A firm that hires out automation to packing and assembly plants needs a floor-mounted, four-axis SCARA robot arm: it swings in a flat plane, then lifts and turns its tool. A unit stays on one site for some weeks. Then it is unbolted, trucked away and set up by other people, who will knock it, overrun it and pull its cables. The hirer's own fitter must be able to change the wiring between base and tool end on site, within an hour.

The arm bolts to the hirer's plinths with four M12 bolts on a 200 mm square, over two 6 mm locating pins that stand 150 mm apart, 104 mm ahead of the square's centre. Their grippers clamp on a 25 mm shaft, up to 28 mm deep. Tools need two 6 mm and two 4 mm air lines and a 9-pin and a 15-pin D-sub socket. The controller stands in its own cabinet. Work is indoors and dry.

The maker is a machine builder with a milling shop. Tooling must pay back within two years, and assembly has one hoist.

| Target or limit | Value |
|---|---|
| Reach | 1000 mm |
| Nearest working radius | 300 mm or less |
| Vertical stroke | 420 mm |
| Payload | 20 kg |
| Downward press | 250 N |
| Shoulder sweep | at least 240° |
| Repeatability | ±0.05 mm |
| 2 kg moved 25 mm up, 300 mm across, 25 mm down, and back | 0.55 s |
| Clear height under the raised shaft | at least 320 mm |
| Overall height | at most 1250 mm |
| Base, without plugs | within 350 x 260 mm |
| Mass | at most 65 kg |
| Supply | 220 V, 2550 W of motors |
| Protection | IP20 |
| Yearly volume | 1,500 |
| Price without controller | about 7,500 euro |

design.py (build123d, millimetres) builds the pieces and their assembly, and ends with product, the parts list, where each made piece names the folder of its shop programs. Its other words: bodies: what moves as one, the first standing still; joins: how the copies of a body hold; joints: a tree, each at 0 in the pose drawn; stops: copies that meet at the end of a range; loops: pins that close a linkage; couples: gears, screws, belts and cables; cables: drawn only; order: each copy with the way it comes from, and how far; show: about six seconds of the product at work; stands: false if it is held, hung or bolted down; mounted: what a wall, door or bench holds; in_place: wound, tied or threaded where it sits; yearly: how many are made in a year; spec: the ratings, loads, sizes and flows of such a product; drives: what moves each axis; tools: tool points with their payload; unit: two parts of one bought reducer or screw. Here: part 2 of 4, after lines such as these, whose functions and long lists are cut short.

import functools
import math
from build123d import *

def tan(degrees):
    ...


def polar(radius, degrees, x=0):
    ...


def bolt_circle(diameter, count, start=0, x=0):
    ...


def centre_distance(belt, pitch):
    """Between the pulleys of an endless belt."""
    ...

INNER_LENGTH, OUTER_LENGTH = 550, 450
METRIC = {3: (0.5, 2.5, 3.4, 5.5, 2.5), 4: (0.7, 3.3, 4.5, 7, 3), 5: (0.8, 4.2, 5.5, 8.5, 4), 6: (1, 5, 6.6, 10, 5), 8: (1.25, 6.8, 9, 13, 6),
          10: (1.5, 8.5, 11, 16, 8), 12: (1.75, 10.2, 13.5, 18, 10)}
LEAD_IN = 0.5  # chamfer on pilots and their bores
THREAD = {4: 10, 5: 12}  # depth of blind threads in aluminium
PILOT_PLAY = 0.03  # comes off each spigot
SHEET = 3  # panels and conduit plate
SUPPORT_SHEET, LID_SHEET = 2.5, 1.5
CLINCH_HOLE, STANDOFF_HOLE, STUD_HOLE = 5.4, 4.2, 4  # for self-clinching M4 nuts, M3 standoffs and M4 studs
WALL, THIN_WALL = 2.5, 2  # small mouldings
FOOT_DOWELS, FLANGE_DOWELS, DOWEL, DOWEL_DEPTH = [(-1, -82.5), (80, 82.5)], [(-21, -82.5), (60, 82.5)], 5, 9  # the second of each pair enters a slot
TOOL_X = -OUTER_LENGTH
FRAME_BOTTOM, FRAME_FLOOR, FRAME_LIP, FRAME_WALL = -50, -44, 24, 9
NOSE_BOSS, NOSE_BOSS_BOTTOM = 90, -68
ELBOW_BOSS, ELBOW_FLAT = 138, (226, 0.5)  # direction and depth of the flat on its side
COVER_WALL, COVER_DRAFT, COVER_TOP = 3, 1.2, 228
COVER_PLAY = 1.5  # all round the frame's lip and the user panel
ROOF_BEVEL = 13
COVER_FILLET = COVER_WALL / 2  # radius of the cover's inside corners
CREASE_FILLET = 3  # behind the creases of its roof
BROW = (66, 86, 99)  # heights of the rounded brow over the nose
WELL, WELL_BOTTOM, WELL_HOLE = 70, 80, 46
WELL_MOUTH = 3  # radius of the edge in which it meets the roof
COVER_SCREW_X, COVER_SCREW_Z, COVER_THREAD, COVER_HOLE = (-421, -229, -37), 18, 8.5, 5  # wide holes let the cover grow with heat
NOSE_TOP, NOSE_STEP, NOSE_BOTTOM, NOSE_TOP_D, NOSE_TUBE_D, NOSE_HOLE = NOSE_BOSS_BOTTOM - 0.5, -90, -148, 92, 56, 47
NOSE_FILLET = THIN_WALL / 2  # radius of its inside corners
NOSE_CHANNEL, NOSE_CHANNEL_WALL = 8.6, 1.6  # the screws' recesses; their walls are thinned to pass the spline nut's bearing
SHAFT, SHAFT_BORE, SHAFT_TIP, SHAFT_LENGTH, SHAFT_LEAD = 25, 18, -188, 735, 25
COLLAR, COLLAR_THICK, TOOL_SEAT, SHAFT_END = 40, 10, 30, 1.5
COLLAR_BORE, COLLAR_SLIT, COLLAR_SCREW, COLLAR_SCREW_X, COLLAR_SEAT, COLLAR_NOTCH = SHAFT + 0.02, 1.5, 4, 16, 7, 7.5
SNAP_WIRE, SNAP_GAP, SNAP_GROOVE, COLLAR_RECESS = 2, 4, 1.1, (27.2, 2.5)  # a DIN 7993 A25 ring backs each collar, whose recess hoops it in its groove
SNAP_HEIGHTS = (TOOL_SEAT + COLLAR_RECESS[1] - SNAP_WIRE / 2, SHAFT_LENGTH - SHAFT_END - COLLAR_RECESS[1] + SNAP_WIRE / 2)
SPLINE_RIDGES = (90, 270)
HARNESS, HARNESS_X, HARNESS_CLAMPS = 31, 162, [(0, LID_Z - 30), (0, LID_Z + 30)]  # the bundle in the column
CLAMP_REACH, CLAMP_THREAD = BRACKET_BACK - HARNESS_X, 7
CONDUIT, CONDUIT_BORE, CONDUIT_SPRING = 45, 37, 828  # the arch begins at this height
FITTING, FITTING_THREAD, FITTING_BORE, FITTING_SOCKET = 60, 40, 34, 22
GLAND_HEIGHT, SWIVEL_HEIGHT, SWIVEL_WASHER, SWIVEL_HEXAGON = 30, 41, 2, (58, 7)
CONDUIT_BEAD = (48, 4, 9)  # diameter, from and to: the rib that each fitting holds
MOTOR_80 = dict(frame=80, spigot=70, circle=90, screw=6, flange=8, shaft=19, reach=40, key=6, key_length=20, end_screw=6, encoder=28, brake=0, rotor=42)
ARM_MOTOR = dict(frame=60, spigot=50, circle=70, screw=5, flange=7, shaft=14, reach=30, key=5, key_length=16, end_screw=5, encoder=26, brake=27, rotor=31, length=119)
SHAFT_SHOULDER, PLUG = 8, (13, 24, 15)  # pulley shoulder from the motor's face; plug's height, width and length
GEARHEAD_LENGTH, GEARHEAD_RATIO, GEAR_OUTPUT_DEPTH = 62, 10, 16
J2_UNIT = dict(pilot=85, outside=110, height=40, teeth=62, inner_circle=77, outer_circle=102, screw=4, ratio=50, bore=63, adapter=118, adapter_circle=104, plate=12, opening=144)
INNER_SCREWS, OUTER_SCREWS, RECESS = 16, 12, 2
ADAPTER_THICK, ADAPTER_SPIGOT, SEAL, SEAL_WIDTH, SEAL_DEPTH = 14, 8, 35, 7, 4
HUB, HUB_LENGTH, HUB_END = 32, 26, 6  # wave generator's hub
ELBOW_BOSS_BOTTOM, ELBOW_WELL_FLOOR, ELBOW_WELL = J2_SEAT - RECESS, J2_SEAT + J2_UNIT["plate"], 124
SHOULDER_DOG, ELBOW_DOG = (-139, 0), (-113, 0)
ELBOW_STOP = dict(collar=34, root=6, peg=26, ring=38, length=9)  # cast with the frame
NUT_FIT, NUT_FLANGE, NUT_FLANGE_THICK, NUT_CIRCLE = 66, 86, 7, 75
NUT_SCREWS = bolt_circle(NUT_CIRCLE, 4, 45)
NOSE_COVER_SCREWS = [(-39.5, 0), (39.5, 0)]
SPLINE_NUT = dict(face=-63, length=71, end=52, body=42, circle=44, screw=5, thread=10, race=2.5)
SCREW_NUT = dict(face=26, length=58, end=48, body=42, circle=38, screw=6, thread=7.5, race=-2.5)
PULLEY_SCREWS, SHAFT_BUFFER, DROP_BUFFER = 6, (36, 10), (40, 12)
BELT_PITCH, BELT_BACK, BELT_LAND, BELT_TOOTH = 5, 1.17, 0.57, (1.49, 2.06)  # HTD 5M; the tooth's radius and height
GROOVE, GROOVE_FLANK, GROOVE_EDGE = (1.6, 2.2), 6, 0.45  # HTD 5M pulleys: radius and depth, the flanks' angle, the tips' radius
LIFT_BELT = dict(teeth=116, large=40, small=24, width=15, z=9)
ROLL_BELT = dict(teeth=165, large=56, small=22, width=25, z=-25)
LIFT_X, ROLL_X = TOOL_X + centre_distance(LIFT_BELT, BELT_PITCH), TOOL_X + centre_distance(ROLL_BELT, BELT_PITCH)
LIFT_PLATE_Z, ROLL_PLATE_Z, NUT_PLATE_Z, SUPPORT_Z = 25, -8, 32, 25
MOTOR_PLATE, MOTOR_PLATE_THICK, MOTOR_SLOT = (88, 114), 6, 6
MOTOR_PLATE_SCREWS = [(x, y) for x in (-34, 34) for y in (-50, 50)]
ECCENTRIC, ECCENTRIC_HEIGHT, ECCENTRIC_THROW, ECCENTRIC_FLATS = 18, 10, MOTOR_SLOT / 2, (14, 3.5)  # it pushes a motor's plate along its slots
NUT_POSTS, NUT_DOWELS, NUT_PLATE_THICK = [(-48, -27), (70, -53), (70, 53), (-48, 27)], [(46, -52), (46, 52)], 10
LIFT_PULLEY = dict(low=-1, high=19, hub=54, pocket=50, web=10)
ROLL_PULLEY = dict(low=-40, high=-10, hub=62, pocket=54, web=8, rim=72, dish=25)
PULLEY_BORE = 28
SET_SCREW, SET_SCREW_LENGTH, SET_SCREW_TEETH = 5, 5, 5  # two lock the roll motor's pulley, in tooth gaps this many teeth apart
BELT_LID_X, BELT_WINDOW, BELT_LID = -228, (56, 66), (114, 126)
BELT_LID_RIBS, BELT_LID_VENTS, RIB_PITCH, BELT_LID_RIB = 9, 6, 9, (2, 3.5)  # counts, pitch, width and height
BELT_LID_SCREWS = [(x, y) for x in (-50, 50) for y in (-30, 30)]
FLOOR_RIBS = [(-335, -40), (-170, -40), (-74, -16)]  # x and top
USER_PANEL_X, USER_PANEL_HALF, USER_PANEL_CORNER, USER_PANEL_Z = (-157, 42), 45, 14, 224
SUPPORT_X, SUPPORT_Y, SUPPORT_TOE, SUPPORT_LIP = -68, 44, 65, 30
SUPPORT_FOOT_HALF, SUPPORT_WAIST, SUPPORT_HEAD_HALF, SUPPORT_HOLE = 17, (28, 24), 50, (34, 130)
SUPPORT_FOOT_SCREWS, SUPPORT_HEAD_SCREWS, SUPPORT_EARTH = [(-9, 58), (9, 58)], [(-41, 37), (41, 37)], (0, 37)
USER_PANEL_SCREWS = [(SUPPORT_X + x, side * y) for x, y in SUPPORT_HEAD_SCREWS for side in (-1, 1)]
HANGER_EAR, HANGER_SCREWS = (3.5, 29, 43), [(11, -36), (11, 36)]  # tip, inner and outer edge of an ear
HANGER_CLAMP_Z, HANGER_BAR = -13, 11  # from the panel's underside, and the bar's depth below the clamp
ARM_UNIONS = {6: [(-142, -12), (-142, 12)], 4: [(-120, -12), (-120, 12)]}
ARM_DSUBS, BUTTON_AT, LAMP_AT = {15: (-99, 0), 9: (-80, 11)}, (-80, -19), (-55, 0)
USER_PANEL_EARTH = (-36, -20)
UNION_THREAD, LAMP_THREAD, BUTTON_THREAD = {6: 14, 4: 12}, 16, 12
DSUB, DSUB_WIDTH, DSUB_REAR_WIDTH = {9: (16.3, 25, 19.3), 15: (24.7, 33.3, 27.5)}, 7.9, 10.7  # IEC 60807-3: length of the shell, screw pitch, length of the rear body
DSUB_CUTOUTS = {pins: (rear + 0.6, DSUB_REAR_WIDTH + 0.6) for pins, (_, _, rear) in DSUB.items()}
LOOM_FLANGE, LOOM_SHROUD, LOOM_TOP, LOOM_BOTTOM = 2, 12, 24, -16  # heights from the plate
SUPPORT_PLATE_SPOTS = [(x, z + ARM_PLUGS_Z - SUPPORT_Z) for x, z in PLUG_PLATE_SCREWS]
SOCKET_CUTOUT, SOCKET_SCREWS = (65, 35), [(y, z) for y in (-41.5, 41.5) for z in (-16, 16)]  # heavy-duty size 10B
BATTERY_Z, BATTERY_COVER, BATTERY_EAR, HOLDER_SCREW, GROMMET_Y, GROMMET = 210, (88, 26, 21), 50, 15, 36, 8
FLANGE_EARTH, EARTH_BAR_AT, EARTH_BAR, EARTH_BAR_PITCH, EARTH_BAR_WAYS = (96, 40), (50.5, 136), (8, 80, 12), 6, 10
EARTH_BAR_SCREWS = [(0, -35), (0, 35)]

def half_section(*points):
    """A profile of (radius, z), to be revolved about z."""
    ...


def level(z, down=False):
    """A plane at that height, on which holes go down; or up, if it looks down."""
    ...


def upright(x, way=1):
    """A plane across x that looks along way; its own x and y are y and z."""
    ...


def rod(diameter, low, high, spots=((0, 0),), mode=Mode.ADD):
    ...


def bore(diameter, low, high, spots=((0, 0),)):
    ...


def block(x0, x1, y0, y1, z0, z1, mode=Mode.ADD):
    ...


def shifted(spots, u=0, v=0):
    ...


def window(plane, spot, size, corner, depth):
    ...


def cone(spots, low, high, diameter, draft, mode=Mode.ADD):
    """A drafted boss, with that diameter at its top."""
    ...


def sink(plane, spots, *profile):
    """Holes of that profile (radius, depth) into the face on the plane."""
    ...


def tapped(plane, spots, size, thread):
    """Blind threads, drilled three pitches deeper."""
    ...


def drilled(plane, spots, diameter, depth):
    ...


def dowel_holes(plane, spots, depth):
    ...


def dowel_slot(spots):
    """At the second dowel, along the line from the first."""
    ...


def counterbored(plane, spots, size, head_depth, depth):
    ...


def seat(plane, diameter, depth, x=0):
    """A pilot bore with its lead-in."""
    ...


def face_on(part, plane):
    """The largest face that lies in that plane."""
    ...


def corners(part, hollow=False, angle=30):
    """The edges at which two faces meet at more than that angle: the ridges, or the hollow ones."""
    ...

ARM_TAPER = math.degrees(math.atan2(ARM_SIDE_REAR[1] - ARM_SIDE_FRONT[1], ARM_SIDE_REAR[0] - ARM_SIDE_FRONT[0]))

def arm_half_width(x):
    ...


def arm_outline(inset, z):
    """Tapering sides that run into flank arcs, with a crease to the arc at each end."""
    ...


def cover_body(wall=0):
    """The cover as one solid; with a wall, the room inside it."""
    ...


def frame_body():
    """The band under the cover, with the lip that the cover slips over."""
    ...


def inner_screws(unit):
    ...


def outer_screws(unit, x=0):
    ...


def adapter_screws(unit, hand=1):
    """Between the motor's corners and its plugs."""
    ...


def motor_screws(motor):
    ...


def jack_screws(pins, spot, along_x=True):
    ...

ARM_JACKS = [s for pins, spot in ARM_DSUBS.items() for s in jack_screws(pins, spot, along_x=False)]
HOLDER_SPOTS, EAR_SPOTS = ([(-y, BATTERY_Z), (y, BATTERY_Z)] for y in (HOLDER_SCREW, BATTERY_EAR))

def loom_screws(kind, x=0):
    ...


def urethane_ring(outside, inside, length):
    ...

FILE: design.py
# ---------------------------------------------------------------- outer arm

NUT_POST_SPOTS, BELT_LID_SPOTS = shifted(NUT_POSTS, TOOL_X), shifted(BELT_LID_SCREWS, BELT_LID_X)
LIFT_PLATE_SPOTS, ROLL_PLATE_SPOTS = shifted(MOTOR_PLATE_SCREWS, LIFT_X), shifted(MOTOR_PLATE_SCREWS, ROLL_X)
SUPPORT_SPOTS = [(SUPPORT_X + x, side * y) for side in (-1, 1) for x, y in SUPPORT_FOOT_SCREWS]
NUT_DOWEL_SPOTS = shifted(NUT_DOWELS, TOOL_X)
ECCENTRIC_POSTS = [([(x - (MOTOR_PLATE[0] + ECCENTRIC) / 2, 0)], top, 13) for x, top in ((LIFT_X, LIFT_PLATE_Z), (ROLL_X, ROLL_PLATE_Z))]  # places, top, diameter
WALL_BOSSES, DOWEL_BOSSES = [(NUT_POST_SPOTS, NUT_PLATE_Z, 11), (LIFT_PLATE_SPOTS, LIFT_PLATE_Z, 13), (ROLL_PLATE_SPOTS, ROLL_PLATE_Z, 13)], (NUT_DOWEL_SPOTS, NUT_PLATE_Z, 11)
TAPPED_BOSSES = [*WALL_BOSSES, (SUPPORT_SPOTS, SUPPORT_Z, 11), *ECCENTRIC_POSTS]
FRAME_BOSSES = [*TAPPED_BOSSES, DOWEL_BOSSES]
DOG_SHOULDER = FRAME_BOTTOM - ELBOW_STOP["root"]
DOG_TIP = DOG_SHOULDER - ELBOW_STOP["length"]


def cover_screw_planes(inset=0):
    """On the skirt, square to its taper and draft."""
    planes = []
    for side in (-1, 1):
        outward = Vector(-tan(ARM_TAPER), side, tan(COVER_DRAFT)).normalized()
        for x in COVER_SCREW_X:
            skirt = Vector(x, side * (arm_half_width(x) - COVER_SCREW_Z * tan(COVER_DRAFT)), COVER_SCREW_Z)
            planes.append(Plane(skirt - outward * inset, z_dir=outward))
    return planes


@functools.cache
def frame_room():
    """Inside the frame, down to its floor and into the well of the elbow motor. Each boss stands on a rib of the wall."""
    depth = FRAME_LIP - FRAME_FLOOR
    ribs = [(spot, min(top - 3, FRAME_LIP - 1), diameter + 1.5, 140 if spot[0] < TOOL_X else 90) for spots, top, diameter in (*WALL_BOSSES, DOWEL_BOSSES) for spot in spots]
    ribs += [((x, side * (arm_half_width(x) - 11)), FRAME_LIP - 1, 10, 90) for x in COVER_SCREW_X for side in (-1, 1)]
    with BuildPart() as room:
        loft([arm_outline(FRAME_WALL + depth * tan(2), FRAME_FLOOR), arm_outline(FRAME_WALL, FRAME_LIP)], ruled=True)
        fillet(room.edges().group_by(Axis.Z)[0], 2.5)
        for (x, y), top, width, turn in ribs:
            with BuildSketch(level(top)):
                outward = math.copysign(turn, y)
                with Locations(Vector(x, y) + Vector(*polar(12, outward))):
                    SlotCenterToCenter(24, width, rotation=outward)
            extrude(amount=FRAME_FLOOR - 1 - top, taper=-1.2, mode=Mode.SUBTRACT)
        with BuildSketch(level(FRAME_LIP - 1)):  # one pad under both screws of a support
            with Locations(*[(SUPPORT_X, side * (SUPPORT_FOOT_SCREWS[0][1] + 8)) for side in (-1, 1)]):
                RectangleRounded(31, 29, 6.5)
        extrude(amount=-depth, taper=-1.2, mode=Mode.SUBTRACT)
        for x, top in FLOOR_RIBS:
            with BuildSketch(level(top)):
                with Locations((x, 0)):
                    Rectangle(5, 170)
            extrude(amount=FRAME_FLOOR - 1 - top, taper=-2, mode=Mode.SUBTRACT)
        for ((x, y),), top, diameter in ECCENTRIC_POSTS:  # each with a rib along the belt's pull
            cone([(x, y)], FRAME_FLOOR - 1, top - 3, diameter + 1.5, 1.2, Mode.SUBTRACT)
            with BuildSketch(level(top - 12)):
                with Locations((x + 9, y)):
                    SlotCenterToCenter(18, 6)
            extrude(amount=FRAME_FLOOR + 11 - top, taper=-1.2, mode=Mode.SUBTRACT)
        cone([ELBOW_DOG], FRAME_FLOOR - 1, FRAME_FLOOR + 2, ELBOW_STOP["collar"], 10, Mode.SUBTRACT)
        cone([(0, 0)], ELBOW_WELL_FLOOR + 1, FRAME_FLOOR + 1, ELBOW_WELL, -2)
        with BuildSketch(level(FRAME_BOTTOM)):
            with Locations((BELT_LID_X, 0)):
                RectangleRounded(*BELT_WINDOW, 10)
        extrude(amount=FRAME_FLOOR - FRAME_BOTTOM + 1, taper=-4)
    return room.part


def frame_outside(stock=0):
    """With the bosses under the tool shaft and the elbow, and the J2 dog; stock is left on the faces to be machined."""
    with BuildPart() as elbow:
        cone([(0, 0)], ELBOW_BOSS_BOTTOM - stock, FRAME_BOTTOM, ELBOW_BOSS + 1, -2)
        with Locations(Rot(0, 0, ELBOW_FLAT[0]) * Pos((ELBOW_BOSS + 1) / 2 - ELBOW_FLAT[1], 0, FRAME_BOTTOM) * Rot(0, 2, 0)):
            block(0, 5, -20, 20, -40, 5, Mode.SUBTRACT)
    with BuildPart() as outside:
        add([frame_body(), elbow.part])
        cone([(TOOL_X, 0)], NOSE_BOSS_BOTTOM - stock, FRAME_BOTTOM, NOSE_BOSS + 1, -2)
        cone([ELBOW_DOG], DOG_TIP, FRAME_BOTTOM, ELBOW_STOP["collar"], -2)
    return outside.part


def frame_casting(stock=0):
    """The frame before its holes."""
    with BuildPart() as casting:
        add(frame_outside(stock))
        add(frame_room(), mode=Mode.SUBTRACT)
        for spots, top, diameter in FRAME_BOSSES:
            cone(spots, min(top - 3, FRAME_LIP - 1) - 1, top + stock, diameter - 2 * stock * tan(2), 2)
        for plane in cover_screw_planes(COVER_WALL):  # pads that the skirt is screwed onto, in runs from the shoulder
            extrude(skirt_pad(plane), COVER_PLAY + 2.5, dir=-plane.z_dir)
    return casting.part


def skirt_pad(plane):
    up = (Vector(0, 0, 1) - plane.z_dir * plane.z_dir.Z).normalized()
    along = up.cross(plane.z_dir)
    return Face(Wire.make_polygon([plane.origin + along * u + up * v for u, v in ((-6, -COVER_SCREW_Z - 1), (6, -COVER_SCREW_Z - 1), (5, 5), (-5, 5))]))


def make_arm_frame():
    well, nose, elbow = level(ELBOW_WELL_FLOOR), level(NOSE_BOSS_BOTTOM, down=True), level(ELBOW_BOSS_BOTTOM, down=True)
    with BuildPart() as frame:
        add(frame_casting())
        bore(J2_UNIT["adapter"] + 2, ELBOW_WELL_FLOOR, ELBOW_WELL_FLOOR + 2)
        seat(well, J2_UNIT["bore"], J2_UNIT["plate"])
        seat(elbow, J2_UNIT["pilot"], RECESS)
        counterbored(well, inner_screws(J2_UNIT), J2_UNIT["screw"], J2_UNIT["screw"] + 0.5, J2_UNIT["plate"])
        drilled(well, adapter_screws(J2_UNIT, -1), 6, J2_UNIT["plate"] + RECESS)
        seat(nose, NUT_FIT, FRAME_FLOOR - NOSE_BOSS_BOTTOM, TOOL_X)
        tapped(nose, shifted(NUT_SCREWS, TOOL_X), 5, THREAD[5])
        tapped(nose, shifted(NOSE_COVER_SCREWS, TOOL_X), 4, THREAD[4])
        for spots, top, _ in TAPPED_BOSSES:
            tapped(level(top), spots, 5, THREAD[5])
        dowel_holes(level(NUT_PLATE_Z), NUT_DOWEL_SPOTS, DOWEL_DEPTH)
        add(Pos(*ELBOW_DOG, DOG_TIP) * ring(ELBOW_STOP["peg"], ELBOW_STOP["ring"], ELBOW_STOP["length"]), mode=Mode.SUBTRACT)
        drilled(level(FRAME_BOTTOM, down=True), BELT_LID_SPOTS, 4, FRAME_FLOOR - FRAME_BOTTOM)
        drilled(level(DOG_TIP, down=True), [ELBOW_DOG], METRIC[8][2], FRAME_FLOOR + 2 - DOG_TIP)  # for the fixture
        for plane in cover_screw_planes(COVER_WALL):
            tapped(plane, [(0, 0)], 4, COVER_THREAD)
    return frame.part


def make_belt_lid():
    """A ribbed grille over the window under the lift motor's pulley; it vents the arm. z = 0 lies on the frame."""
    width, height = BELT_LID_RIB
    with BuildPart() as lid:
        with BuildSketch():
            RectangleRounded(*BELT_LID, 6)
        extrude(amount=WALL, taper=2)
        with BuildSketch(level(WALL)):
            with GridLocations(RIB_PITCH, 0, BELT_LID_RIBS, 1):
                SlotOverall(BELT_LID[1] - 1, width, rotation=90)
        extrude(amount=height, taper=3)
        with BuildSketch():
            with GridLocations(RIB_PITCH, 0, BELT_LID_VENTS, 1):
                SlotOverall(BELT_WINDOW[1] - 10, 3, rotation=90)
        extrude(amount=WALL, taper=-3, mode=Mode.SUBTRACT)
        bore(METRIC[4][2], 0, WALL, BELT_LID_SCREWS)
    return lid.part


def sliding_plate(screw_hole):
    """Slides in its slots to tension the belt."""
    with BuildPart() as plate:
        with BuildSketch():
            RectangleRounded(*MOTOR_PLATE, 5)
            with Locations(*MOTOR_PLATE_SCREWS):
                SlotCenterToCenter(MOTOR_SLOT, METRIC[5][2], mode=Mode.SUBTRACT)
        extrude(amount=MOTOR_PLATE_THICK)
        seat(level(MOTOR_PLATE_THICK), ARM_MOTOR["spigot"], MOTOR_PLATE_THICK)
        bore(screw_hole, 0, MOTOR_PLATE_THICK, motor_screws(ARM_MOTOR))
    return plate.part


def make_motor_plate():
    return sliding_plate(ARM_MOTOR["screw"])


def make_gearhead_plate():
    return sliding_plate(METRIC[ARM_MOTOR["screw"]][2])


def make_belt_eccentric():
    """Turned by its flats about the screw, it pushes a motor's plate away from the tool shaft: 3 N m give 1000 N."""
    r, c, (across, depth) = ECCENTRIC / 2, LEAD_IN, ECCENTRIC_FLATS
    with BuildPart() as eccentric:
        revolve(half_section((0, 0), (r - c, 0), (r, c), (r, ECCENTRIC_HEIGHT), (0, ECCENTRIC_HEIGHT)), Axis.Z)
        for side in (-1, 1):
            block(-r, r, *sorted((side * across / 2, side * r)), ECCENTRIC_HEIGHT - depth, ECCENTRIC_HEIGHT, Mode.SUBTRACT)
        bore(METRIC[5][2], 0, ECCENTRIC_HEIGHT, [(ECCENTRIC_THROW, 0)])
    return eccentric.part


def nut_plate_outline():
    (front, nose), (rear, side) = NUT_POSTS[3], NUT_POSTS[2]
    half = [(rear + 7, side + 4.5), (20, side + 3), (-10, 52), (-34, 44), (front - 4.5, nose + 2.5)]
    with BuildSketch() as outline:
        Polygon(*half, *[(x, -y) for x, y in half[::-1]], align=None)
        fillet(outline.vertices(), 5)
    return outline.sketch


def make_nut_plate():
    """Carries the screw nut's bearing."""
    top = level(NUT_PLATE_THICK)
    with BuildPart() as plate:
        extrude(nut_plate_outline(), NUT_PLATE_THICK)
        seat(top, NUT_FIT, NUT_PLATE_THICK)
        drilled(top, NUT_SCREWS, 5, NUT_PLATE_THICK)
        drilled(top, NUT_POSTS, METRIC[5][2], NUT_PLATE_THICK)
        drilled(top, NUT_DOWELS[:1], DOWEL, NUT_PLATE_THICK)
        extrude(dowel_slot(NUT_DOWELS), NUT_PLATE_THICK, mode=Mode.SUBTRACT)
    return plate.part


def tip_radius(teeth):
    return teeth * BELT_PITCH / math.tau - BELT_LAND


@functools.cache
def pulley_section(teeth, phase=0.5):
    """HTD 5M teeth; phase: where the first groove lies, in pitches from +x."""
    (radius, depth), tip = GROOVE, tip_radius(teeth)
    x, y = polar(radius, 90 + GROOVE_FLANK, radius - depth)
    mouth = y + (1 - x) * tan(GROOVE_FLANK)
    with BuildSketch(mode=Mode.PRIVATE) as groove:
        with BuildLine():
            ThreePointArc((x, y), (-depth, 0), (x, -y))
            Polyline((x, -y), (1, -mouth), (1, mouth), (x, y))
        make_face()
    with BuildSketch(mode=Mode.PRIVATE) as section:
        Circle(tip)
        with PolarLocations(tip, teeth, 360 * phase / teeth):
            add(groove.sketch, mode=Mode.SUBTRACT)
        fillet([v for v in section.vertices() if math.hypot(v.X, v.Y) > tip - 0.01 and (v.X < 0 or abs(v.Y) > 0.01)], GROOVE_EDGE)
    return section.sketch


def pulley_screws(nut):
    return bolt_circle(nut["circle"], PULLEY_SCREWS, 30)


def make_lift_pulley():
    """Hangs under the screw nut."""
    p, tip, pilot, c = LIFT_PULLEY, tip_radius(LIFT_BELT["large"]), SCREW_NUT["end"] / 2, LEAD_IN
    low, high = p["low"] - SCREW_NUT["face"], p["high"] - SCREW_NUT["face"]
    with BuildPart() as pulley:
        extrude(Pos(0, 0, low) * pulley_section(LIFT_BELT["large"]), RECESS - low, dir=(0, 0, 1))
        revolve(half_section((PULLEY_BORE / 2, 0), (pilot, 0), (pilot, RECESS - c), (pilot + c, RECESS), (p["hub"] / 2, RECESS), (p["hub"] / 2, high), (tip + 1, high), (tip + 1, low),
                             (p["pocket"] / 2, low), (p["pocket"] / 2, -p["web"]), (PULLEY_BORE / 2, -p["web"])), Axis.Z, mode=Mode.INTERSECT)
        drilled(level(0), pulley_screws(SCREW_NUT), METRIC[SCREW_NUT["screw"]][2], p["web"])
    return pulley.part


def make_roll_pulley():
    """Stands on the spline nut."""
    p, tip, pilot, c = ROLL_PULLEY, tip_radius(ROLL_BELT["large"]), SPLINE_NUT["end"] / 2, LEAD_IN
    low, high = p["low"] - SPLINE_NUT["face"], p["high"] - SPLINE_NUT["face"]
    with BuildPart() as pulley:
        extrude(Pos(0, 0, -RECESS) * pulley_section(ROLL_BELT["large"]), high + RECESS, dir=(0, 0, 1))
        revolve(half_section((PULLEY_BORE / 2, 0), (pilot, 0), (pilot, c - RECESS), (pilot + c, -RECESS), (p["hub"] / 2, -RECESS), (p["hub"] / 2, low), (tip + 1, low), (tip + 1, high),
                             (p["rim"] / 2, high), (p["rim"] / 2, high - p["dish"]), (p["pocket"] / 2, high - p["dish"]), (p["pocket"] / 2, p["web"]), (PULLEY_BORE / 2, p["web"])), Axis.Z, mode=Mode.INTERSECT)
        drilled(level(p["web"]), pulley_screws(SPLINE_NUT), METRIC[SPLINE_NUT["screw"]][2], p["web"])
    return pulley.part


def make_stop_collar():
    """Slit on one side, and drawn shut by a screw across the slit. Loosened, it slides inward from its ring to shorten the stroke."""
    r, inside, c, recess, floor = COLLAR / 2, COLLAR_BORE / 2, LEAD_IN, COLLAR_RECESS[0] / 2, COLLAR_THICK - COLLAR_RECESS[1]
    clear = METRIC[COLLAR_SCREW][2] / 2
    across = Plane((COLLAR_SCREW_X, COLLAR_SEAT, COLLAR_THICK / 2), x_dir=(1, 0, 0), z_dir=(0, 1, 0))
    with BuildPart() as collar:
        revolve(half_section((inside + c, 0), (r - c, 0), (r, c), (r, COLLAR_THICK - c), (r - c, COLLAR_THICK), (recess, COLLAR_THICK), (recess, floor), (inside, floor), (inside, c)), Axis.Z)
        block(0, r, -COLLAR_SLIT / 2, COLLAR_SLIT / 2, 0, COLLAR_THICK, Mode.SUBTRACT)
        with BuildSketch(across):  # seat of the screw's head, open to the outside
            with Locations((5, 0)):
                SlotCenterToCenter(10, COLLAR_NOTCH)
        extrude(amount=r, mode=Mode.SUBTRACT)
        sink(across, [(0, 0)], (clear, 0), (clear, COLLAR_SEAT), (COLLAR_SCREW / 2, COLLAR_SEAT), (COLLAR_SCREW / 2, COLLAR))
    return collar.part


def make_shaft_buffer():
    return urethane_ring(SHAFT_BUFFER[0], SHAFT + 1, SHAFT_BUFFER[1])


def make_drop_buffer():  # catches the shaft if it falls
    return urethane_ring(DROP_BUFFER[0], SHAFT + 1, DROP_BUFFER[1])


NOSE_SEAT = NOSE_BOSS_BOTTOM - NUT_FLANGE_THICK


def nose_channels(inside):
    """Open to the outside, for the two screws; or, from inside, as they stand into the sleeve."""
    top, wall = (NOSE_SEAT, NOSE_CHANNEL_WALL) if inside else (NOSE_SEAT - WALL, 0)
    with BuildPart(mode=Mode.PRIVATE) as channels:
        with BuildSketch(level(top)):
            with Locations(*[(x + math.copysign(8, x), y) for x, y in NOSE_COVER_SCREWS]):
                SlotCenterToCenter(16, NOSE_CHANNEL + 2 * wall)
        extrude(amount=NOSE_STEP - 1 - top, taper=-1.5)
        fillet(channels.edges().group_by(Axis.Z)[-1], (NOSE_CHANNEL_WALL + wall) / 2)
    return channels.part


def nose_body(wall=0):
    """The stepped sleeve as one solid; with a wall, the room inside."""
    wide, tube, step = NOSE_TOP_D / 2 - wall, NOSE_TUBE_D / 2 - wall, NOSE_STEP + wall
    with BuildPart() as body:
        with BuildSketch(Plane.XZ) as profile:
            Polygon((0, NOSE_BOTTOM + wall), (tube - 0.6, NOSE_BOTTOM + wall), (tube + 0.5, step), (wide - 0.5, step), (wide, NOSE_TOP), (0, NOSE_TOP), align=None)
            fillet([v for v in profile.vertices() if abs(v.X - wide + 0.5) < 0.01], 5 - wall)
            fillet([v for v in profile.vertices() if abs(v.X - tube + 0.6) < 0.01], 3 - wall)
            fillet([v for v in profile.vertices() if abs(v.X - tube - 0.5) < 0.01], NOSE_FILLET + wall)
        revolve(axis=Axis.Z)
        add(nose_channels(wall > 0), mode=Mode.SUBTRACT)
        fillet([edge for edge in corners(body.part) if NOSE_BOTTOM + wall < edge.center().Z < NOSE_TOP - 1], NOSE_FILLET)
        if not wall:
            bore(METRIC[4][2], NOSE_SEAT - WALL, NOSE_SEAT, NOSE_COVER_SCREWS)
            cone([(0, 0)], NOSE_BOTTOM, NOSE_BOTTOM + 2, NOSE_HOLE, 2, Mode.SUBTRACT)
    return body.part


def make_nose_cover():
    with BuildPart() as nose:
        add(nose_body())
        add(nose_body(THIN_WALL), mode=Mode.SUBTRACT)
    return nose.part


def user_panel_outline(gap=0):
    front, rear = USER_PANEL_X
    with BuildSketch(mode=Mode.PRIVATE) as outline:
        with Locations(((front + rear) / 2, 0)):
            RectangleRounded(rear - front + 2 * gap, 2 * (USER_PANEL_HALF + gap), USER_PANEL_CORNER + gap)
    return outline.sketch


def well_body(wall=0):
    """The well round the shaft; with a wall, as it hangs into the cover."""
    with BuildPart(mode=Mode.PRIVATE) as well:
        cone([(TOOL_X, 0)], WELL_BOTTOM - wall, WELL_BOTTOM + 50, WELL + 1 + 2 * wall, -1.5)
        fillet(well.edges().group_by(Axis.Z)[0], COVER_FILLET + wall)
    return well.part


def well_rim(part):
    """The edges in which the well meets the roof."""
    return [edge for edge in corners(part) if math.hypot((edge @ 0.5).X - TOOL_X, (edge @ 0.5).Y) < WELL / 2 + COVER_WALL + 1]


def cover_outside():
    """The cover's body with the well round the shaft and the window for the user panel."""
    with BuildPart() as outside:
        add(cover_body())
        add(well_body(), mode=Mode.SUBTRACT)
        fillet(well_rim(outside.part), WELL_MOUTH)
        cone([(TOOL_X, 0)], WELL_BOTTOM - WALL, WELL_BOTTOM, WELL_HOLE, -3, Mode.SUBTRACT)
        extrude(Pos(0, 0, COVER_TOP - COVER_WALL) * user_panel_outline(COVER_PLAY), COVER_WALL + 1, taper=-3, mode=Mode.SUBTRACT)
    return outside.part


def cover_room():
    """Its corners are rounded under the top, round the well and along the roof's creases."""
    with BuildPart() as room:
        add(cover_body(COVER_WALL))
        fillet(face_on(room.part, level(COVER_TOP - COVER_WALL)).edges(), COVER_FILLET)
        add(well_body(WALL), mode=Mode.SUBTRACT)
        fillet(well_rim(room.part), COVER_FILLET)
        fillet([edge for edge in corners(room.part) if edge.center().Z > BROW[0] and edge.length > ROOF_BEVEL], CREASE_FILLET)
    return room.part


def make_arm_cover():
    with BuildPart() as cover:
        add(cover_outside())
        add(cover_room(), mode=Mode.SUBTRACT)
        for plane in cover_screw_planes(-0.5):
            drilled(plane, [(0, 0)], COVER_HOLE, COVER_WALL + 1)
    return cover.part


def make_panel_support():
    """A Z of sheet: foot outward on the frame, head inward under the user panel. z = 0 under the foot."""
    height, (waist, waist_z), y, t = USER_PANEL_Z - SUPPORT_Z, SUPPORT_WAIST, SUPPORT_Y, SUPPORT_SHEET
    half = [(SUPPORT_FOOT_HALF, 0), (SUPPORT_FOOT_HALF, waist_z / 2), (waist, waist_z), (SUPPORT_HEAD_HALF, height - waist_z), (SUPPORT_HEAD_HALF, height)]
    web = Plane((0, y + t, 0), x_dir=(-1, 0, 0), z_dir=(0, 1, 0))
    with BuildPart() as support:
        with BuildSketch(Plane.YZ) as section:
            Polygon((y, 0), (SUPPORT_TOE, 0), (SUPPORT_TOE, t), (y + t, t), (y + t, height), (SUPPORT_LIP, height), (SUPPORT_LIP, height - t), (y, height - t), align=None)
            for radius, corners in ((2 * t, [(y, 0), (y + t, height)]), (t, [(y + t, t), (y, height - t)])):
                fillet([v for v in section.vertices() if any(math.dist((v.X, v.Y), c) < 0.01 for c in corners)], radius)
        extrude(amount=SUPPORT_HEAD_HALF, both=True)
        with BuildSketch(Plane.XZ):
            Polygon(*half, *[(-x, z) for x, z in half[::-1]], align=None)
        extrude(amount=-SUPPORT_TOE, mode=Mode.INTERSECT)
        drilled(web, [(0, SUPPORT_HOLE[1])], SUPPORT_HOLE[0], t)
        drilled(web, [SUPPORT_EARTH], STUD_HOLE, t)
        drilled(web, SUPPORT_PLATE_SPOTS, METRIC[4][2], t)
        drilled(level(t), SUPPORT_FOOT_SCREWS, METRIC[5][2], t)
        drilled(level(height), SUPPORT_HEAD_SCREWS, CLINCH_HOLE, t)
    return support.part


def make_harness_hanger():
    """A fork of sheet that hangs by its two ears from the user panel, and holds the harness under the gland. z = 0 on the ears."""
    (tip, inner, outer), x, t, low = HANGER_EAR, CLAMP_REACH, SUPPORT_SHEET, HANGER_CLAMP_Z - HANGER_BAR
    with BuildPart() as hanger:
        with BuildSketch(Plane.XZ) as section:
            Polygon((tip, 0), (tip, -t), (x, -t), (x, low), (x + t, low), (x + t, 0), align=None)
            for radius, corner in ((2 * t, (x + t, 0)), (t, (x, -t))):
                fillet([v for v in section.vertices() if math.dist((v.X, v.Y), corner) < 0.01], radius)
        extrude(amount=outer, both=True)
        block(0, x + t, -inner, inner, HANGER_CLAMP_Z + HANGER_BAR / 2, 0, Mode.SUBTRACT)
        drilled(level(0), HANGER_SCREWS, CLINCH_HOLE, t)
        drilled(upright(x + t), [(0, HANGER_CLAMP_Z)], METRIC[4][2], t)
    return hanger.part


def make_user_panel():
    with BuildPart() as panel:
        extrude(user_panel_outline(), SHEET)
        bore(METRIC[4][2], 0, SHEET, USER_PANEL_SCREWS + HANGER_SCREWS)
        for thread, spots in ((FITTING_THREAD, [(0, 0)]), (LAMP_THREAD, [LAMP_AT]), (BUTTON_THREAD, [BUTTON_AT]), *[(UNION_THREAD[tube], spots) for tube, spots in ARM_UNIONS.items()]):
            bore(thread + 0.5, 0, SHEET, spots)
        for pins, spot in ARM_DSUBS.items():
            window(level(SHEET), spot, DSUB_CUTOUTS[pins][::-1], 1.5, SHEET)
        bore(3, 0, SHEET, ARM_JACKS)
        bore(STUD_HOLE, 0, SHEET, [USER_PANEL_EARTH])
    return panel.part


# ---------------------------------------------------------------- bought parts

def hexagon(across, low, high, mode=Mode.ADD):
    with BuildSketch(level(low), mode=Mode.PRIVATE) as flats:
        RegularPolygon(across / 2, 6, major_radius=False)
    extrude(flats.sketch, high - low, mode=mode)


@functools.cache
def cap_screw(size, length):  # ISO 4762
    r, head, key = size / 2, METRIC[size][3] / 2, METRIC[size][4]
    with BuildPart() as screw:
        revolve(half_section((0, -length), (r - 0.4, -length), (r, 0.4 - length), (r, 0), (head, 0), (head, 0.9 * size), (0.9 * head, size), (0, size)), Axis.Z)
        hexagon(key, 0.45 * size, size, Mode.SUBTRACT)
    return screw.part


@functools.cache
def button_screw(size, length):  # ISO 7380
    r, head, high = size / 2, 0.95 * size, 0.55 * size
    with BuildPart() as screw:
        with BuildSketch(Plane.XZ):
            with BuildLine():
                Polyline((0.4 * size, high), (0, high), (0, -length), (r - 0.4, -length), (r, 0.4 - length), (r, 0), (head, 0), (head, 0.15 * high))
                RadiusArc((head, 0.15 * high), (0.4 * size, high), -1.2 * size)
            make_face()
        revolve(axis=Axis.Z)
        hexagon(METRIC[size][4] - 0.5, 0.4 * high, high, Mode.SUBTRACT)
    return screw.part


@functools.cache
def set_screw(size, length):  # ISO 4026
    r, c = size / 2, 0.12 * size
    with BuildPart() as screw:
        revolve(half_section((0, -length), (r - c, -length), (r, c - length), (r, 0), (0, 0)), Axis.Z)
        hexagon(size / 2, -0.4 * size, 0, Mode.SUBTRACT)
    return screw.part


@functools.cache
def ring(inside, outside, height):
    """Washers and other plain rings."""
    with BuildPart() as part:
        rod(outside, 0, height)
        bore(inside, 0, height)
    return part.part


def o_ring(inside, cord):
    with BuildPart() as part:
        Torus((inside + cord) / 2, cord / 2)
    return part.part


def dowel_pin():  # ISO 2338
    r = DOWEL / 2
    with BuildPart() as pin:
        revolve(half_section((0, 0), (r - 0.5, 0), (r, 0.5), (r, 15.5), (r - 0.5, 16), (0, 16)), Axis.Z)
    return pin.part

def key_place(motor, reach):
    return Pos(motor["shaft"] / 2 - 0.6 * motor["key"], 0, reach - 3 - motor["key_length"] / 2)


@functools.cache
def parallel_key(width, length):  # DIN 6885 A
    with BuildPart() as key:
        with BuildSketch(Plane.YZ):
            SlotOverall(length, width, rotation=90)
        extrude(amount=width)
    return key.part


def keyway(motor, low, high):
    block(0, motor["shaft"] / 2 + 0.4 * motor["key"] + 0.2, -motor["key"] / 2, motor["key"] / 2, low, high, Mode.SUBTRACT)


def keyed_shaft_end(motor):
    """From the mounting face outward: key seat, and a thread in the end."""
    r, reach = motor["shaft"] / 2 - 0.005, motor["reach"]
    with BuildPart(mode=Mode.PRIVATE) as end:
        revolve(half_section((0, 0), (r, 0), (r, reach - LEAD_IN), (r - LEAD_IN, reach), (0, reach)), Axis.Z)
        if motor is ARM_MOTOR:
            rod(motor["shaft"] + 3, 0, SHAFT_SHOULDER)
        add(key_place(motor, reach) * parallel_key(motor["key"], motor["key_length"]), mode=Mode.SUBTRACT)
        drilled(level(reach), [(0, 0)], motor["end_screw"], 16)
    return end.part


def square_case(motor, low, high, screwed):
    """A motor-sized square body whose corners are relieved, behind the flange, for its screws."""
    with BuildSketch(level(low), mode=Mode.PRIVATE) as outline:
        RectangleRounded(motor["frame"], motor["frame"], 5)
        if not screwed:
            with Locations(*bolt_circle(motor["circle"] + 9 * math.sqrt(2), 4, 45)):
                RectangleRounded(METRIC[motor["screw"]][3] + 10, METRIC[motor["screw"]][3] + 10, 3, mode=Mode.SUBTRACT)
    extrude(outline.sketch, high - low)


def motor_bays(motor):
    """From the flange back: where the winding bay begins and ends, where the brake ends, and the rear."""
    rear = -motor["length"]
    return -motor["flange"] - 6, rear + motor["encoder"] + motor["brake"] + 7, rear + motor["encoder"], rear


def motor_housing(motor):
    """The flange's face lies on z = 0, and the shaft points up."""
    front, back, _, _ = motor_bays(motor)
    with BuildPart() as housing:
        square_case(motor, -motor["flange"], 0, True)
        square_case(motor, back - 7, -motor["flange"], False)
        revolve(half_section((0, 0), (motor["spigot"] / 2 - 0.01, 0), (motor["spigot"] / 2 - 0.01, 2.5), (motor["spigot"] / 2 - 0.5, 3), (0, 3)), Axis.Z)
        bore(motor["frame"] - 8, back, front)
        bore(motor["shaft"] + 3.1, back - 7, 3)
        bore(METRIC[motor["screw"]][2], -motor["flange"], 0, motor_screws(motor))
    return housing.part


def motor_stator(motor):
    front, back, _, _ = motor_bays(motor)
    outside, inside = motor["frame"] / 2 - 4, motor["rotor"] / 2 + 0.5
    with BuildPart() as stator:
        revolve(half_section((inside, back + 6), (inside + 2, back + 6), (inside + 2, back + 1), (outside - 2, back + 1), (outside - 2, back + 6), (outside, back + 6),
                             (outside, front - 6), (outside - 2, front - 6), (outside - 2, front - 1), (inside + 2, front - 1), (inside + 2, front - 6), (inside, front - 6)), Axis.Z)
    return stator.part


def motor_rotor(motor):
    front, back, brake, _ = motor_bays(motor)
    with BuildPart() as rotor:
        add(keyed_shaft_end(motor))
        rod(motor["shaft"] + 3, back - 7, 0)
        rod(motor["shaft"] + 9, back + 0.1, front - 0.1)
        rod(motor["rotor"], back + 6, front - 6)
        rod(10, brake - 12, back - 7)
        rod(30, brake - 12, brake - 10)  # code disc
        if motor["brake"]:
            rod(42, brake + motor["brake"] - 5, brake + motor["brake"] - 2)  # friction disc
    return rotor.part


def motor_brake(motor):
    _, back, brake, _ = motor_bays(motor)
    with BuildPart() as body:
        square_case(motor, brake, back - 7, False)
        bore(44, back - 12.2, back - 7)
        bore(12, brake, back - 7)
    return body.part


def motor_encoder(motor):
    _, _, front, rear = motor_bays(motor)
    with BuildPart() as encoder:
        square_case(motor, rear, front, False)
        chamfer(encoder.edges().group_by(Axis.Z)[0], 1)
        bore(36, front - 15, front)
    return encoder.part


def plug_heights(motor):
    """Power and encoder."""
    _, back, _, rear = motor_bays(motor)
    return back + 5, rear + motor["encoder"] / 2


def motor_plug():
    height, width, length = PLUG
    with BuildPart() as plug:
        block(0, height, -width / 2, width / 2, -length / 2, length / 2)
        chamfer(plug.faces().sort_by(Axis.X)[-1].edges(), 1.5)
    return plug.part


def gearhead_housing():
    m, rear = ARM_MOTOR, -GEARHEAD_LENGTH
    with BuildPart() as housing:
        square_case(m, -m["flange"], 0, True)
        rod(m["frame"] - 1, rear, 0)
        square_case(m, rear, rear + 12, True)
        rod(m["spigot"] - 0.02, 0, 3)
        bore(m["shaft"] + 3.1, -GEAR_OUTPUT_DEPTH, 3)
        bore(m["spigot"], rear, -GEAR_OUTPUT_DEPTH + 6)
        bore(m["screw"], -m["flange"], 0, motor_screws(m))
        bore(m["screw"], rear, rear + 12, motor_screws(m))
    return housing.part


def gearhead_output():
    with BuildPart() as carrier:
        add(keyed_shaft_end(ARM_MOTOR))
        rod(ARM_MOTOR["shaft"] + 3, -GEAR_OUTPUT_DEPTH, 0)
        rod(ARM_MOTOR["spigot"] - 0.2, -GEAR_OUTPUT_DEPTH - 10, -GEAR_OUTPUT_DEPTH + 5.9)
        bore(8.2, -GEAR_OUTPUT_DEPTH - 10, -GEAR_OUTPUT_DEPTH + 2)
    return carrier.part


def gearhead_input():
    """Sun gear and its socket; drawn from the motor's face."""
    m = ARM_MOTOR
    with BuildPart() as sun:
        rod(26, SHAFT_SHOULDER, m["reach"] + 5)
        rod(8, m["reach"] + 5, GEARHEAD_LENGTH - GEAR_OUTPUT_DEPTH + 1.95)
        bore(m["shaft"], SHAFT_SHOULDER, m["reach"] + 0.5)
        keyway(m, SHAFT_SHOULDER, m["reach"] + 0.5)
    return sun.part


def unit_radii(unit):
    """Teeth, raceway of the crossed rollers, outside; the height of the raceway, and of the flexspline's flange."""
    return unit["teeth"] / 2, unit["pilot"] / 2 + 1, unit["outside"] / 2 - PILOT_PLAY / 2, unit["height"] - 17, unit["height"] - 6


def circular_spline(unit):
    """With the inner ring of the output bearing. It seats on z = 0."""
    teeth, race, _, middle, flange = unit_radii(unit)
    pilot, seal = unit["pilot"] / 2 - PILOT_PLAY / 2, unit["bore"] / 2 + 1
    with BuildPart() as spline:
        revolve(half_section((teeth + 0.6, 0), (seal, 0), (seal, 1.15), (seal + 2, 1.15), (seal + 2, 0), (pilot - LEAD_IN, 0), (pilot, LEAD_IN), (pilot, middle - 12), (race, middle - 12),
                             (race, middle - 5), (race - 5, middle), (race, middle + 5), (race, flange - 2), (teeth + 2, flange - 2), (teeth + 2, 16), (teeth + 0.6, 16)), Axis.Z)
        drilled(level(0, down=True), inner_screws(unit), unit["screw"], 15)
    return spline.part


def output_bearing(unit):
    """The outer ring with its crossed rollers and lip seal."""
    _, race, outside, middle, flange = unit_radii(unit)
    race += 0.05
    with BuildPart() as outer:
        revolve(half_section((race, middle - 11), (outside - 1, middle - 11), (outside, middle - 10), (outside, flange), (race, flange), (race, middle + 5), (race - 5, middle), (race, middle - 5)), Axis.Z)
        drilled(level(flange), outer_screws(unit), unit["screw"], 16)
    return outer.part


def face_seal(unit):
    return unit["outer_circle"] - unit["screw"] - 7


def flexspline(unit):
    teeth, race, outside, _, flange = unit_radii(unit)
    top, seal = unit["height"], face_seal(unit) / 2
    with BuildPart() as hat:
        revolve(half_section((teeth - 0.5, 2), (teeth + 0.5, 2), (teeth + 0.5, 15), (teeth + 0.1, 16), (teeth + 0.1, flange), (outside, flange), (outside, top - LEAD_IN), (outside - LEAD_IN, top),
                             (seal + 2, top), (seal + 2, top - 1.15), (seal, top - 1.15), (seal, top), (seal - 1.5, top), (seal - 1.5, flange + 0.6), (teeth - 0.5, flange + 0.6)), Axis.Z)
        drilled(level(top), outer_screws(unit), METRIC[unit["screw"]][2], top - flange)
    return hat.part


def shaft_tip(unit):
    """Where the motor's shaft ends, above the reducer's seat."""
    return MOTOR_80["reach"] - ADAPTER_THICK - unit["plate"]


def wave_generator(unit):
    tip, cam = shaft_tip(unit), unit["teeth"] / 2 - 0.55
    with BuildPart() as generator:
        rod(HUB, tip - HUB_LENGTH, tip + HUB_END)
        revolve(half_section((10, 5), (cam - 8, 5), (cam - 8, 3), (cam - 5, 3), (cam - 5, 5), (cam - 1.5, 5), (cam - 1.5, 3), (cam, 3),
                             (cam, 14), (cam - 1.5, 14), (cam - 1.5, 12), (cam - 5, 12), (cam - 5, 14), (cam - 8, 14), (cam - 8, 12), (10, 12)), Axis.Z)
        seat(level(tip - HUB_LENGTH, down=True), MOTOR_80["shaft"], HUB_LENGTH)
        keyway(MOTOR_80, tip - HUB_LENGTH, tip)
        bore(METRIC[6][2], tip, tip + HUB_END)
    return generator.part


def shaft_seal():  # DIN 3760 A
    r, outside = MOTOR_80["shaft"] / 2, SEAL / 2
    with BuildPart() as seal:
        revolve(half_section((r + 1, 0), (outside, 0), (outside, SEAL_WIDTH), (outside - 1.5, SEAL_WIDTH), (outside - 1.5, 1.5), (r + 2.5, 1.5), (r + 2.5, 6), (r + 0.5, 6), (r, 5)), Axis.Z)
    return seal.part


def spline_section(play=0):
    """Two ridges, each between two ball grooves."""
    with BuildSketch(mode=Mode.PRIVATE) as section:
        Circle(SHAFT / 2 + play)
        with Locations(*[polar(SHAFT / 2 + 0.9, ridge + side * 19) for ridge in SPLINE_RIDGES for side in (-1, 1)]):
            Circle(2.2 - play, mode=Mode.SUBTRACT)
    return section.sketch


def tool_shaft():
    with BuildPart() as shaft:
        extrude(spline_section(), SHAFT_LENGTH)
        bore(SHAFT_BORE, 0, SHAFT_LENGTH)
        block(-SHAFT, 1 - SHAFT / 2, -9, 9, 6, TOOL_SEAT - 6, Mode.SUBTRACT)  # flat that clocks the tool
        with Locations(*[(0, 0, z) for z in SNAP_HEIGHTS]):
            Torus((SHAFT - SNAP_WIRE) / 2 + SNAP_GROOVE, SNAP_GROOVE, mode=Mode.SUBTRACT)
    return shaft.part


def snap_ring():  # DIN 7993 A
    gap = math.degrees(2 * math.asin(SNAP_GAP / SHAFT))
    with BuildPart() as wire:
        Torus(SHAFT / 2, SNAP_WIRE / 2, major_angle=360 - gap, rotation=(0, 0, gap / 2))
    return wire.part


def nut_bearing(low, high, flange, nut, extra=()):
    """Flanged outer ring of a nut's two-row angular bearing."""
    inside, fit, rim = nut["end"] / 2 + 0.05, NUT_FIT / 2 - 0.01, NUT_FLANGE / 2
    races = [p for z in (low + 5, high - 5) for p in ((inside, z + 2.5), (inside + nut["race"], z), (inside, z - 2.5))]
    with BuildPart() as outer:
        revolve(half_section((inside, low), (fit - LEAD_IN, low), (fit, low + LEAD_IN), (fit, flange), (rim, flange), (rim, flange + NUT_FLANGE_THICK), (fit, flange + NUT_FLANGE_THICK),
                             (fit, high - LEAD_IN), (fit - LEAD_IN, high), (inside, high), *races[3:], *races[:3]), Axis.Z)
        bore(METRIC[5][2], flange, flange + NUT_FLANGE_THICK, NUT_SCREWS)
        if extra:
            bore(METRIC[4][2], flange, flange + NUT_FLANGE_THICK, extra)
    return outer.part


SPLINE_RING = (NOSE_SEAT - 12, NOSE_BOSS_BOTTOM + 2.5)
SCREW_FLANGE = NUT_PLATE_Z + NUT_PLATE_THICK
SCREW_RING = (NUT_PLATE_Z - 1, SCREW_FLANGE + NUT_FLANGE_THICK + 4)


def ball_nut(nut, span, way):
    """way: 1 if it rises from the face that carries its pulley."""
    face, end, body = nut["face"], nut["end"] / 2 - 0.01, nut["body"] / 2
    near, far = span[::way]
    races = [p for z in (near + 5 * way, far - 5 * way) for p in ((end, z - 2.5 * way), (end + nut["race"], z), (end, z + 2.5 * way))]
    with BuildPart() as part:
        revolve(half_section((0, face), (end - LEAD_IN, face), (end, face + way * LEAD_IN), *races, (end, far + way), (body, far + way), (body, face + way * nut["length"]), (0, face + way * nut["length"])), Axis.Z)
        extrude(Pos(0, 0, face) * (spline_section(0.03) if way < 0 else Face(Wire.make_circle(SHAFT / 2 + 0.03))), way * nut["length"], dir=(0, 0, 1), mode=Mode.SUBTRACT)
        drilled(level(face, down=way > 0), pulley_screws(nut), nut["screw"], nut["thread"])
    return part.part


def timing_belt(belt):
    """The large pulley turns about z; the small one lies along +x."""
    large, small = (belt[wheel] * BELT_PITCH / math.tau for wheel in ("large", "small"))
    distance = centre_distance(belt, BELT_PITCH)
    slant = math.asin((large - small) / distance)
    wrap, run, whole = large * (math.pi / 2 + slant), distance * math.cos(slant), belt["teeth"] * BELT_PITCH

    def at(s, out):  # s along the pitch line from the far side of the large pulley
        s = (s + whole / 2) % whole - whole / 2
        side, s = math.copysign(1, s), abs(s)
        angle = math.pi - s / large if s < wrap else math.pi / 2 - slant - max(s - wrap - run, 0) / small
        share = min(max((s - wrap) / run, 0), 1)
        radius = large + (small - large) * share + out
        return distance * share + radius * math.cos(angle), side * radius * math.sin(angle)

    r, height = BELT_TOOTH
    tooth = [(-r - 0.1, 0), (-r, height - r), (0, height), (r, height - r), (r + 0.1, 0)]
    teeth = [[at((k + 0.5) * BELT_PITCH + u, -BELT_LAND + 0.03 - depth) for u, depth in tooth] for k in range(belt["teeth"])]
    inside = [edge for t, following in zip(teeth, teeth[1:] + teeth[:1])
              for edge in (Edge.make_line(*t[:2]), Edge.make_three_point_arc(*t[1:4]), Edge.make_line(*t[3:]), Edge.make_line(t[4], following[0]))]
    back = [at(s, BELT_BACK) for s in (-wrap, 0, wrap, wrap + run, whole / 2, -wrap - run)]
    with BuildPart() as part:
        with BuildLine() as outside:
            ThreePointArc(*back[:3])
            Line(*back[2:4])
            ThreePointArc(*back[3:])
            Line(back[5], back[0])
        extrude(Face(outside.wire(), [Wire(inside)]), belt["width"] / 2, both=True)
    return part.part


def set_screw_seats():
    """Planes that look outward where the set screws press: one on the key, one on the shaft."""
    key = key_place(ARM_MOTOR, ARM_MOTOR["reach"]).position
    seats = ((key.X + ARM_MOTOR["key"], 0), (ARM_MOTOR["shaft"] / 2, 360 * SET_SCREW_TEETH / ROLL_BELT["small"]))
    return [Plane((*polar(radius, angle), key.Z), x_dir=(0, 0, 1), z_dir=(*polar(1, angle), 0)) for radius, angle in seats]


def to_tips(plane, belt):
    """From a set screw's seat to the tips of the pulley's teeth."""
    return tip_radius(belt["small"]) - math.hypot(plane.origin.X, plane.origin.Y)


def motor_pulley(belt, middle, set_screws=()):
    """Drawn from the motor's face; middle: where the belt runs. The end screw sits in a counterbore."""
    m, tip, half = ARM_MOTOR, tip_radius(belt["small"]), belt["width"] / 2 + 1
    far = max(middle + half + 1.5, m["reach"] + 0.5)
    with BuildPart() as pulley:
        extrude(Pos(0, 0, middle - half) * pulley_section(belt["small"], 0.5 * (1 - belt["teeth"] % 2)), 2 * half, dir=(0, 0, 1))
        rod(2 * tip + 5, middle - half - 1.5, middle - half)
        rod(2 * tip + 5, middle + half, middle + half + 1.5)
        rod(26, SHAFT_SHOULDER, far)
        seat(level(SHAFT_SHOULDER, down=True), m["shaft"], far)
        keyway(m, SHAFT_SHOULDER, far)
        if far > m["reach"] + 0.5:
            bore(20, m["reach"] + 0.5, far)
        for plane in set_screws:
            drilled(plane.offset(to_tips(plane, belt)), [(0, 0)], SET_SCREW, tip)
    return pulley.part


def conduit(swivel_z, gland_z):
    radius = INNER_LENGTH / 2
    with BuildPart() as hose:
        with BuildLine(Plane.XZ) as path:
            Line((0, swivel_z), (0, CONDUIT_SPRING))
            ThreePointArc((0, CONDUIT_SPRING), (-radius, CONDUIT_SPRING + radius), (-INNER_LENGTH, CONDUIT_SPRING))
            Line((-INNER_LENGTH, CONDUIT_SPRING), (-INNER_LENGTH, gland_z))
        with BuildSketch(level(swivel_z)):
            Circle(CONDUIT / 2)
            Circle(CONDUIT_BORE / 2, mode=Mode.SUBTRACT)
        sweep(path=path.wire())
        bead, low, high = CONDUIT_BEAD
        add([Pos(x, 0, z + low) * ring(CONDUIT - 1, bead, high - low) for x, z in ((0, swivel_z), (-INNER_LENGTH, gland_z))])
    return hose.part


def conduit_fitting(height, waist):
    """The conduit's end turns in its socket. It seats on z = 0."""
    r, socket, stub = FITTING / 2, CONDUIT / 2 + 0.1, -SHEET - (SWIVEL_WASHER if waist else 0) - 6
    neck = [(r - 4, 0), (r - 4, 11), (r - 1, 12), (r - 1, height - 3)] if waist else [(r, 0), (r, height - 3)]
    with BuildPart() as fitting:
        if waist:
            hexagon(SWIVEL_HEXAGON[0], 0, SWIVEL_HEXAGON[1])
            bore(FITTING_THREAD, 0, SWIVEL_HEXAGON[1])
        revolve(half_section((FITTING_BORE / 2, stub), (FITTING_THREAD / 2, stub), (FITTING_THREAD / 2, 0), *neck, (r - 2.5, height - 0.8), (r - 5, height),
                             (socket + 0.5, height), (socket, height - 0.5), (socket, height - FITTING_SOCKET), (FITTING_BORE / 2, height - FITTING_SOCKET)), Axis.Z)
        bead, low, high = CONDUIT_BEAD
        bore(bead + 0.2, height - FITTING_SOCKET + low - 0.1, height - FITTING_SOCKET + high + 0.1)
    return fitting.part


LOCK_NUTS = {12: (14, 2), 14: (17, 2.5), 16: (19, 2.5), FITTING_THREAD: (46, 5)}  # across flats, height


@functools.cache
def lock_nut(thread):
    across, height = LOCK_NUTS[thread]
    with BuildPart() as nut:
        hexagon(across, 0, height)
        bore(thread, 0, height)
    return nut.part


UNION_INSIDE, LAMP_INSIDE, BUTTON_INSIDE, DSUB_INSIDE, SOCKET_INSIDE = 16, 19, 17, 12, 14  # behind the panel's face


@functools.cache
def air_union(tube):
    with BuildPart() as union:
        hexagon(LOCK_NUTS[UNION_THREAD[tube]][0], 0, 4)
        rod(UNION_THREAD[tube], -UNION_INSIDE + 4, 0)
        rod(tube + 3, -UNION_INSIDE, 11)
        rod(tube + 6, 4, 8)
        rod(tube + 6, 10, 11.5)  # release collar
        bore(tube - 1.5, -UNION_INSIDE, 11.5)
        bore(tube, 0, 11.5)
    return union.part


@functools.cache
def d_sub(pins):
    length, pitch, rear = DSUB[pins]
    with BuildPart() as socket:
        with BuildSketch():
            RectangleRounded(pitch + 6, 12.5, 1)
        extrude(amount=1)
        with BuildSketch() as shell:
            Trapezoid(length, DSUB_WIDTH, 80)
            fillet(shell.vertices(), 2)
        extrude(amount=7)
        with BuildSketch():
            RectangleRounded(rear, DSUB_REAR_WIDTH, 2)
        extrude(amount=-DSUB_INSIDE)
        bore(3.2, 0, 1, jack_screws(pins, (0, 0)))
        bore(1.1, 3, 7, [((k - (pins - 1) / 2) * 1.385, 1.42 if k % 2 else -1.42) for k in range(pins)])
    return socket.part


def jack_screw():
    with BuildPart() as screw:
        hexagon(4.7, 0, 5)
        rod(3, -5, 0)
        bore(3, 1, 5)
    return screw.part


def clinch_nut():  # M4
    with BuildPart() as nut:
        rod(7.9, 0, 2)
        rod(CLINCH_HOLE, -0.9, 0)
        bore(4, -0.9, 2)
    return nut.part


def clinch_stud():  # M4 x 10
    with BuildPart() as stud:
        revolve(half_section((0, 0), (2, 0), (2, 9.5), (1.55, 10), (0, 10)), Axis.Z)
    return stud.part


def earth_nut():  # ISO 4032 M4
    with BuildPart() as nut:
        hexagon(7, 0, 3.2)
        bore(4, 0, 3.2)
    return nut.part


def panel_socket(columns, rows, male=False):
    """Heavy-duty bulkhead housing, size 10B, with its insert and the pegs for the plug's lever."""
    poles = [((i - (columns - 1) / 2) * 56 / columns, (j - (rows - 1) / 2) * 28 / rows) for i in range(columns) for j in range(rows)]
    with BuildPart() as socket:
        with BuildSketch():
            RectangleRounded(93, 43, 4)
        extrude(amount=4)
        with BuildSketch():
            RectangleRounded(72, 43, 4)
        extrude(amount=26)
        with Locations(*[Location((x, 0, 14), (90, 0, 0)) for x in (-22, 22)]):
            Cylinder(2.5, 48)
        window(level(26), (0, 0), (66, 37), 2, 14)
        block(-31, 31, -16.5, 16.5, -SOCKET_INSIDE, 12 if male else 24)
        rod(2.5, 12, 24, poles, Mode.ADD if male else Mode.SUBTRACT)
        bore(METRIC[4][2], 0, 4, SOCKET_SCREWS)
    return socket.part


def loom_socket(kind):
    """A shrouded socket with its flange on z = 0, and the ramp for the plug's latch on +x."""
    x, y = (size / 2 for size in kind["size"])
    with BuildPart() as socket:
        block(-x, x, -y, y, LOOM_BOTTOM, LOOM_SHROUD)
        block(-x, x, -y - 8, y + 8, 0, LOOM_FLANGE)
        block(1 - x, x - 1, 1 - y, y - 1, 3, LOOM_SHROUD, Mode.SUBTRACT)
        block(-x + 1, -x + 2, 4, 6, 3, LOOM_SHROUD)  # key
        with BuildSketch(Plane.XZ):
            Polygon((x, 7), (x + 0.8, 7), (x + 0.8, 7.5), (x, 10), align=None)
        extrude(amount=3, both=True)
        bore(METRIC[3][2], 0, LOOM_FLANGE, loom_screws(kind))
    return socket.part


def loom_plug(kind):
    x, y = (size / 2 for size in kind["size"])
    with BuildPart() as plug:
        block(1.1 - x, x - 1.1, 1.1 - y, y - 1.1, 3, LOOM_SHROUD)
        block(-x, -x + 2.1, 3.9, 6.1, 3, LOOM_SHROUD, Mode.SUBTRACT)
        block(-x, x, -y, y, LOOM_SHROUD, LOOM_TOP)
        with BuildSketch(Plane.XZ):  # latch
            Polygon((x, LOOM_TOP - 2), (x + 1, LOOM_TOP - 2), (x + 1, 6.9), (x + 0.2, 6.9), (x + 0.2, 6.4), (x + 1, 4.5), (x + 2.2, 4.5), (x + 2.2, LOOM_TOP), (x, LOOM_TOP), align=None)
        extrude(amount=3, both=True)
    return plug.part


EARTH_BAR_HOLES = [(0, (k - (EARTH_BAR_WAYS - 1) / 2) * EARTH_BAR_PITCH) for k in range(EARTH_BAR_WAYS)]


def earth_bar():
    width, length, height = EARTH_BAR
    with BuildPart() as bar:
        block(-width / 2, width / 2, -length / 2, length / 2, 0, height)
        bore(3.5, 3, height, EARTH_BAR_HOLES)
        bore(4, 0, height, EARTH_BAR_SCREWS)
    return bar.part


def status_lamp():
    with BuildPart() as lamp:
        rod(LAMP_THREAD, -LAMP_INSIDE + 5, 0)
        rod(10, -LAMP_INSIDE, 0)
        with BuildSketch(Plane.XZ):
            with BuildLine():
                Polyline((0, 17), (0, 0), (11, 0), (11, 3), (10, 3), (10, 8))
                RadiusArc((10, 8), (0, 17), -10.1)
            make_face()
        revolve(axis=Axis.Z)
    return lamp.part


def push_button():
    with BuildPart() as button:
        revolve(half_section((0, -BUTTON_INSIDE), (4, -BUTTON_INSIDE), (4, -12), (BUTTON_THREAD / 2, -12), (BUTTON_THREAD / 2, 0), (7.5, 0), (7.5, 3), (6.5, 4), (4.5, 4), (4.5, 6.5), (4, 7), (0, 7)), Axis.Z)
    return button.part


CELL, CELL_Z = (14.3, 50.3), 10.5


def cell_holder():
    with BuildPart() as holder:
        block(-29, 29, -8.7, 8.7, 0, 14.5)
        with Locations(Location((0, 0, CELL_Z), (0, 90, 0))):
            Cylinder(CELL[0] / 2, CELL[1], mode=Mode.SUBTRACT)
        counterbored(level(14.5), shifted(HOLDER_SPOTS, v=-BATTERY_Z), 3, 13, 14.5)
    return holder.part


def lithium_cell():
    with BuildPart() as cell:
        rod(CELL[0], 0, CELL[1] - 1.2)
        rod(5.1, 0, CELL[1])
    return cell.part


def harness_clamp():
    with BuildPart() as clamp:
        block(-7, 7, -5, 5, HARNESS / 2 - CLAMP_REACH, 0)
        with Locations(Location((0, 0, -CLAMP_REACH), (90, 0, 0))):
            Cylinder(HARNESS / 2 + 1.2, 10)
            Cylinder(HARNESS / 2, 10, mode=Mode.SUBTRACT)
        bore(4, -CLAMP_THREAD, 0)
    return clamp.part


def grommet():
    r = GROMMET / 2
    with BuildPart() as part:
        revolve(half_section((2, -1.5), (r + 1.5, -1.5), (r + 1.5, 0), (r, 0), (r, SHEET), (r + 1.5, SHEET), (r + 1.5, SHEET + 1.5), (2, SHEET + 1.5)), Axis.Z)
    return part.part


TERMINAL, LOCK_WASHER = (0.8, 18, 2.5), (4.1, 7.6, 0.9)  # thickness, reach and height of the wire; DIN 127 B


def ring_terminal():
    thick, reach, high = TERMINAL
    with BuildPart() as terminal:
        rod(8.5, 0, thick)
        block(0, 9, -2, 2, 0, thick)
        with Locations(Location((reach - 5, 0, high), (0, 90, 0))):
            Cylinder(high - 0.1, 10)
        bore(4.3, 0, thick)
    return terminal.part


# ---------------------------------------------------------------- where things stand

DOWN = Rot(180, 0, 0)
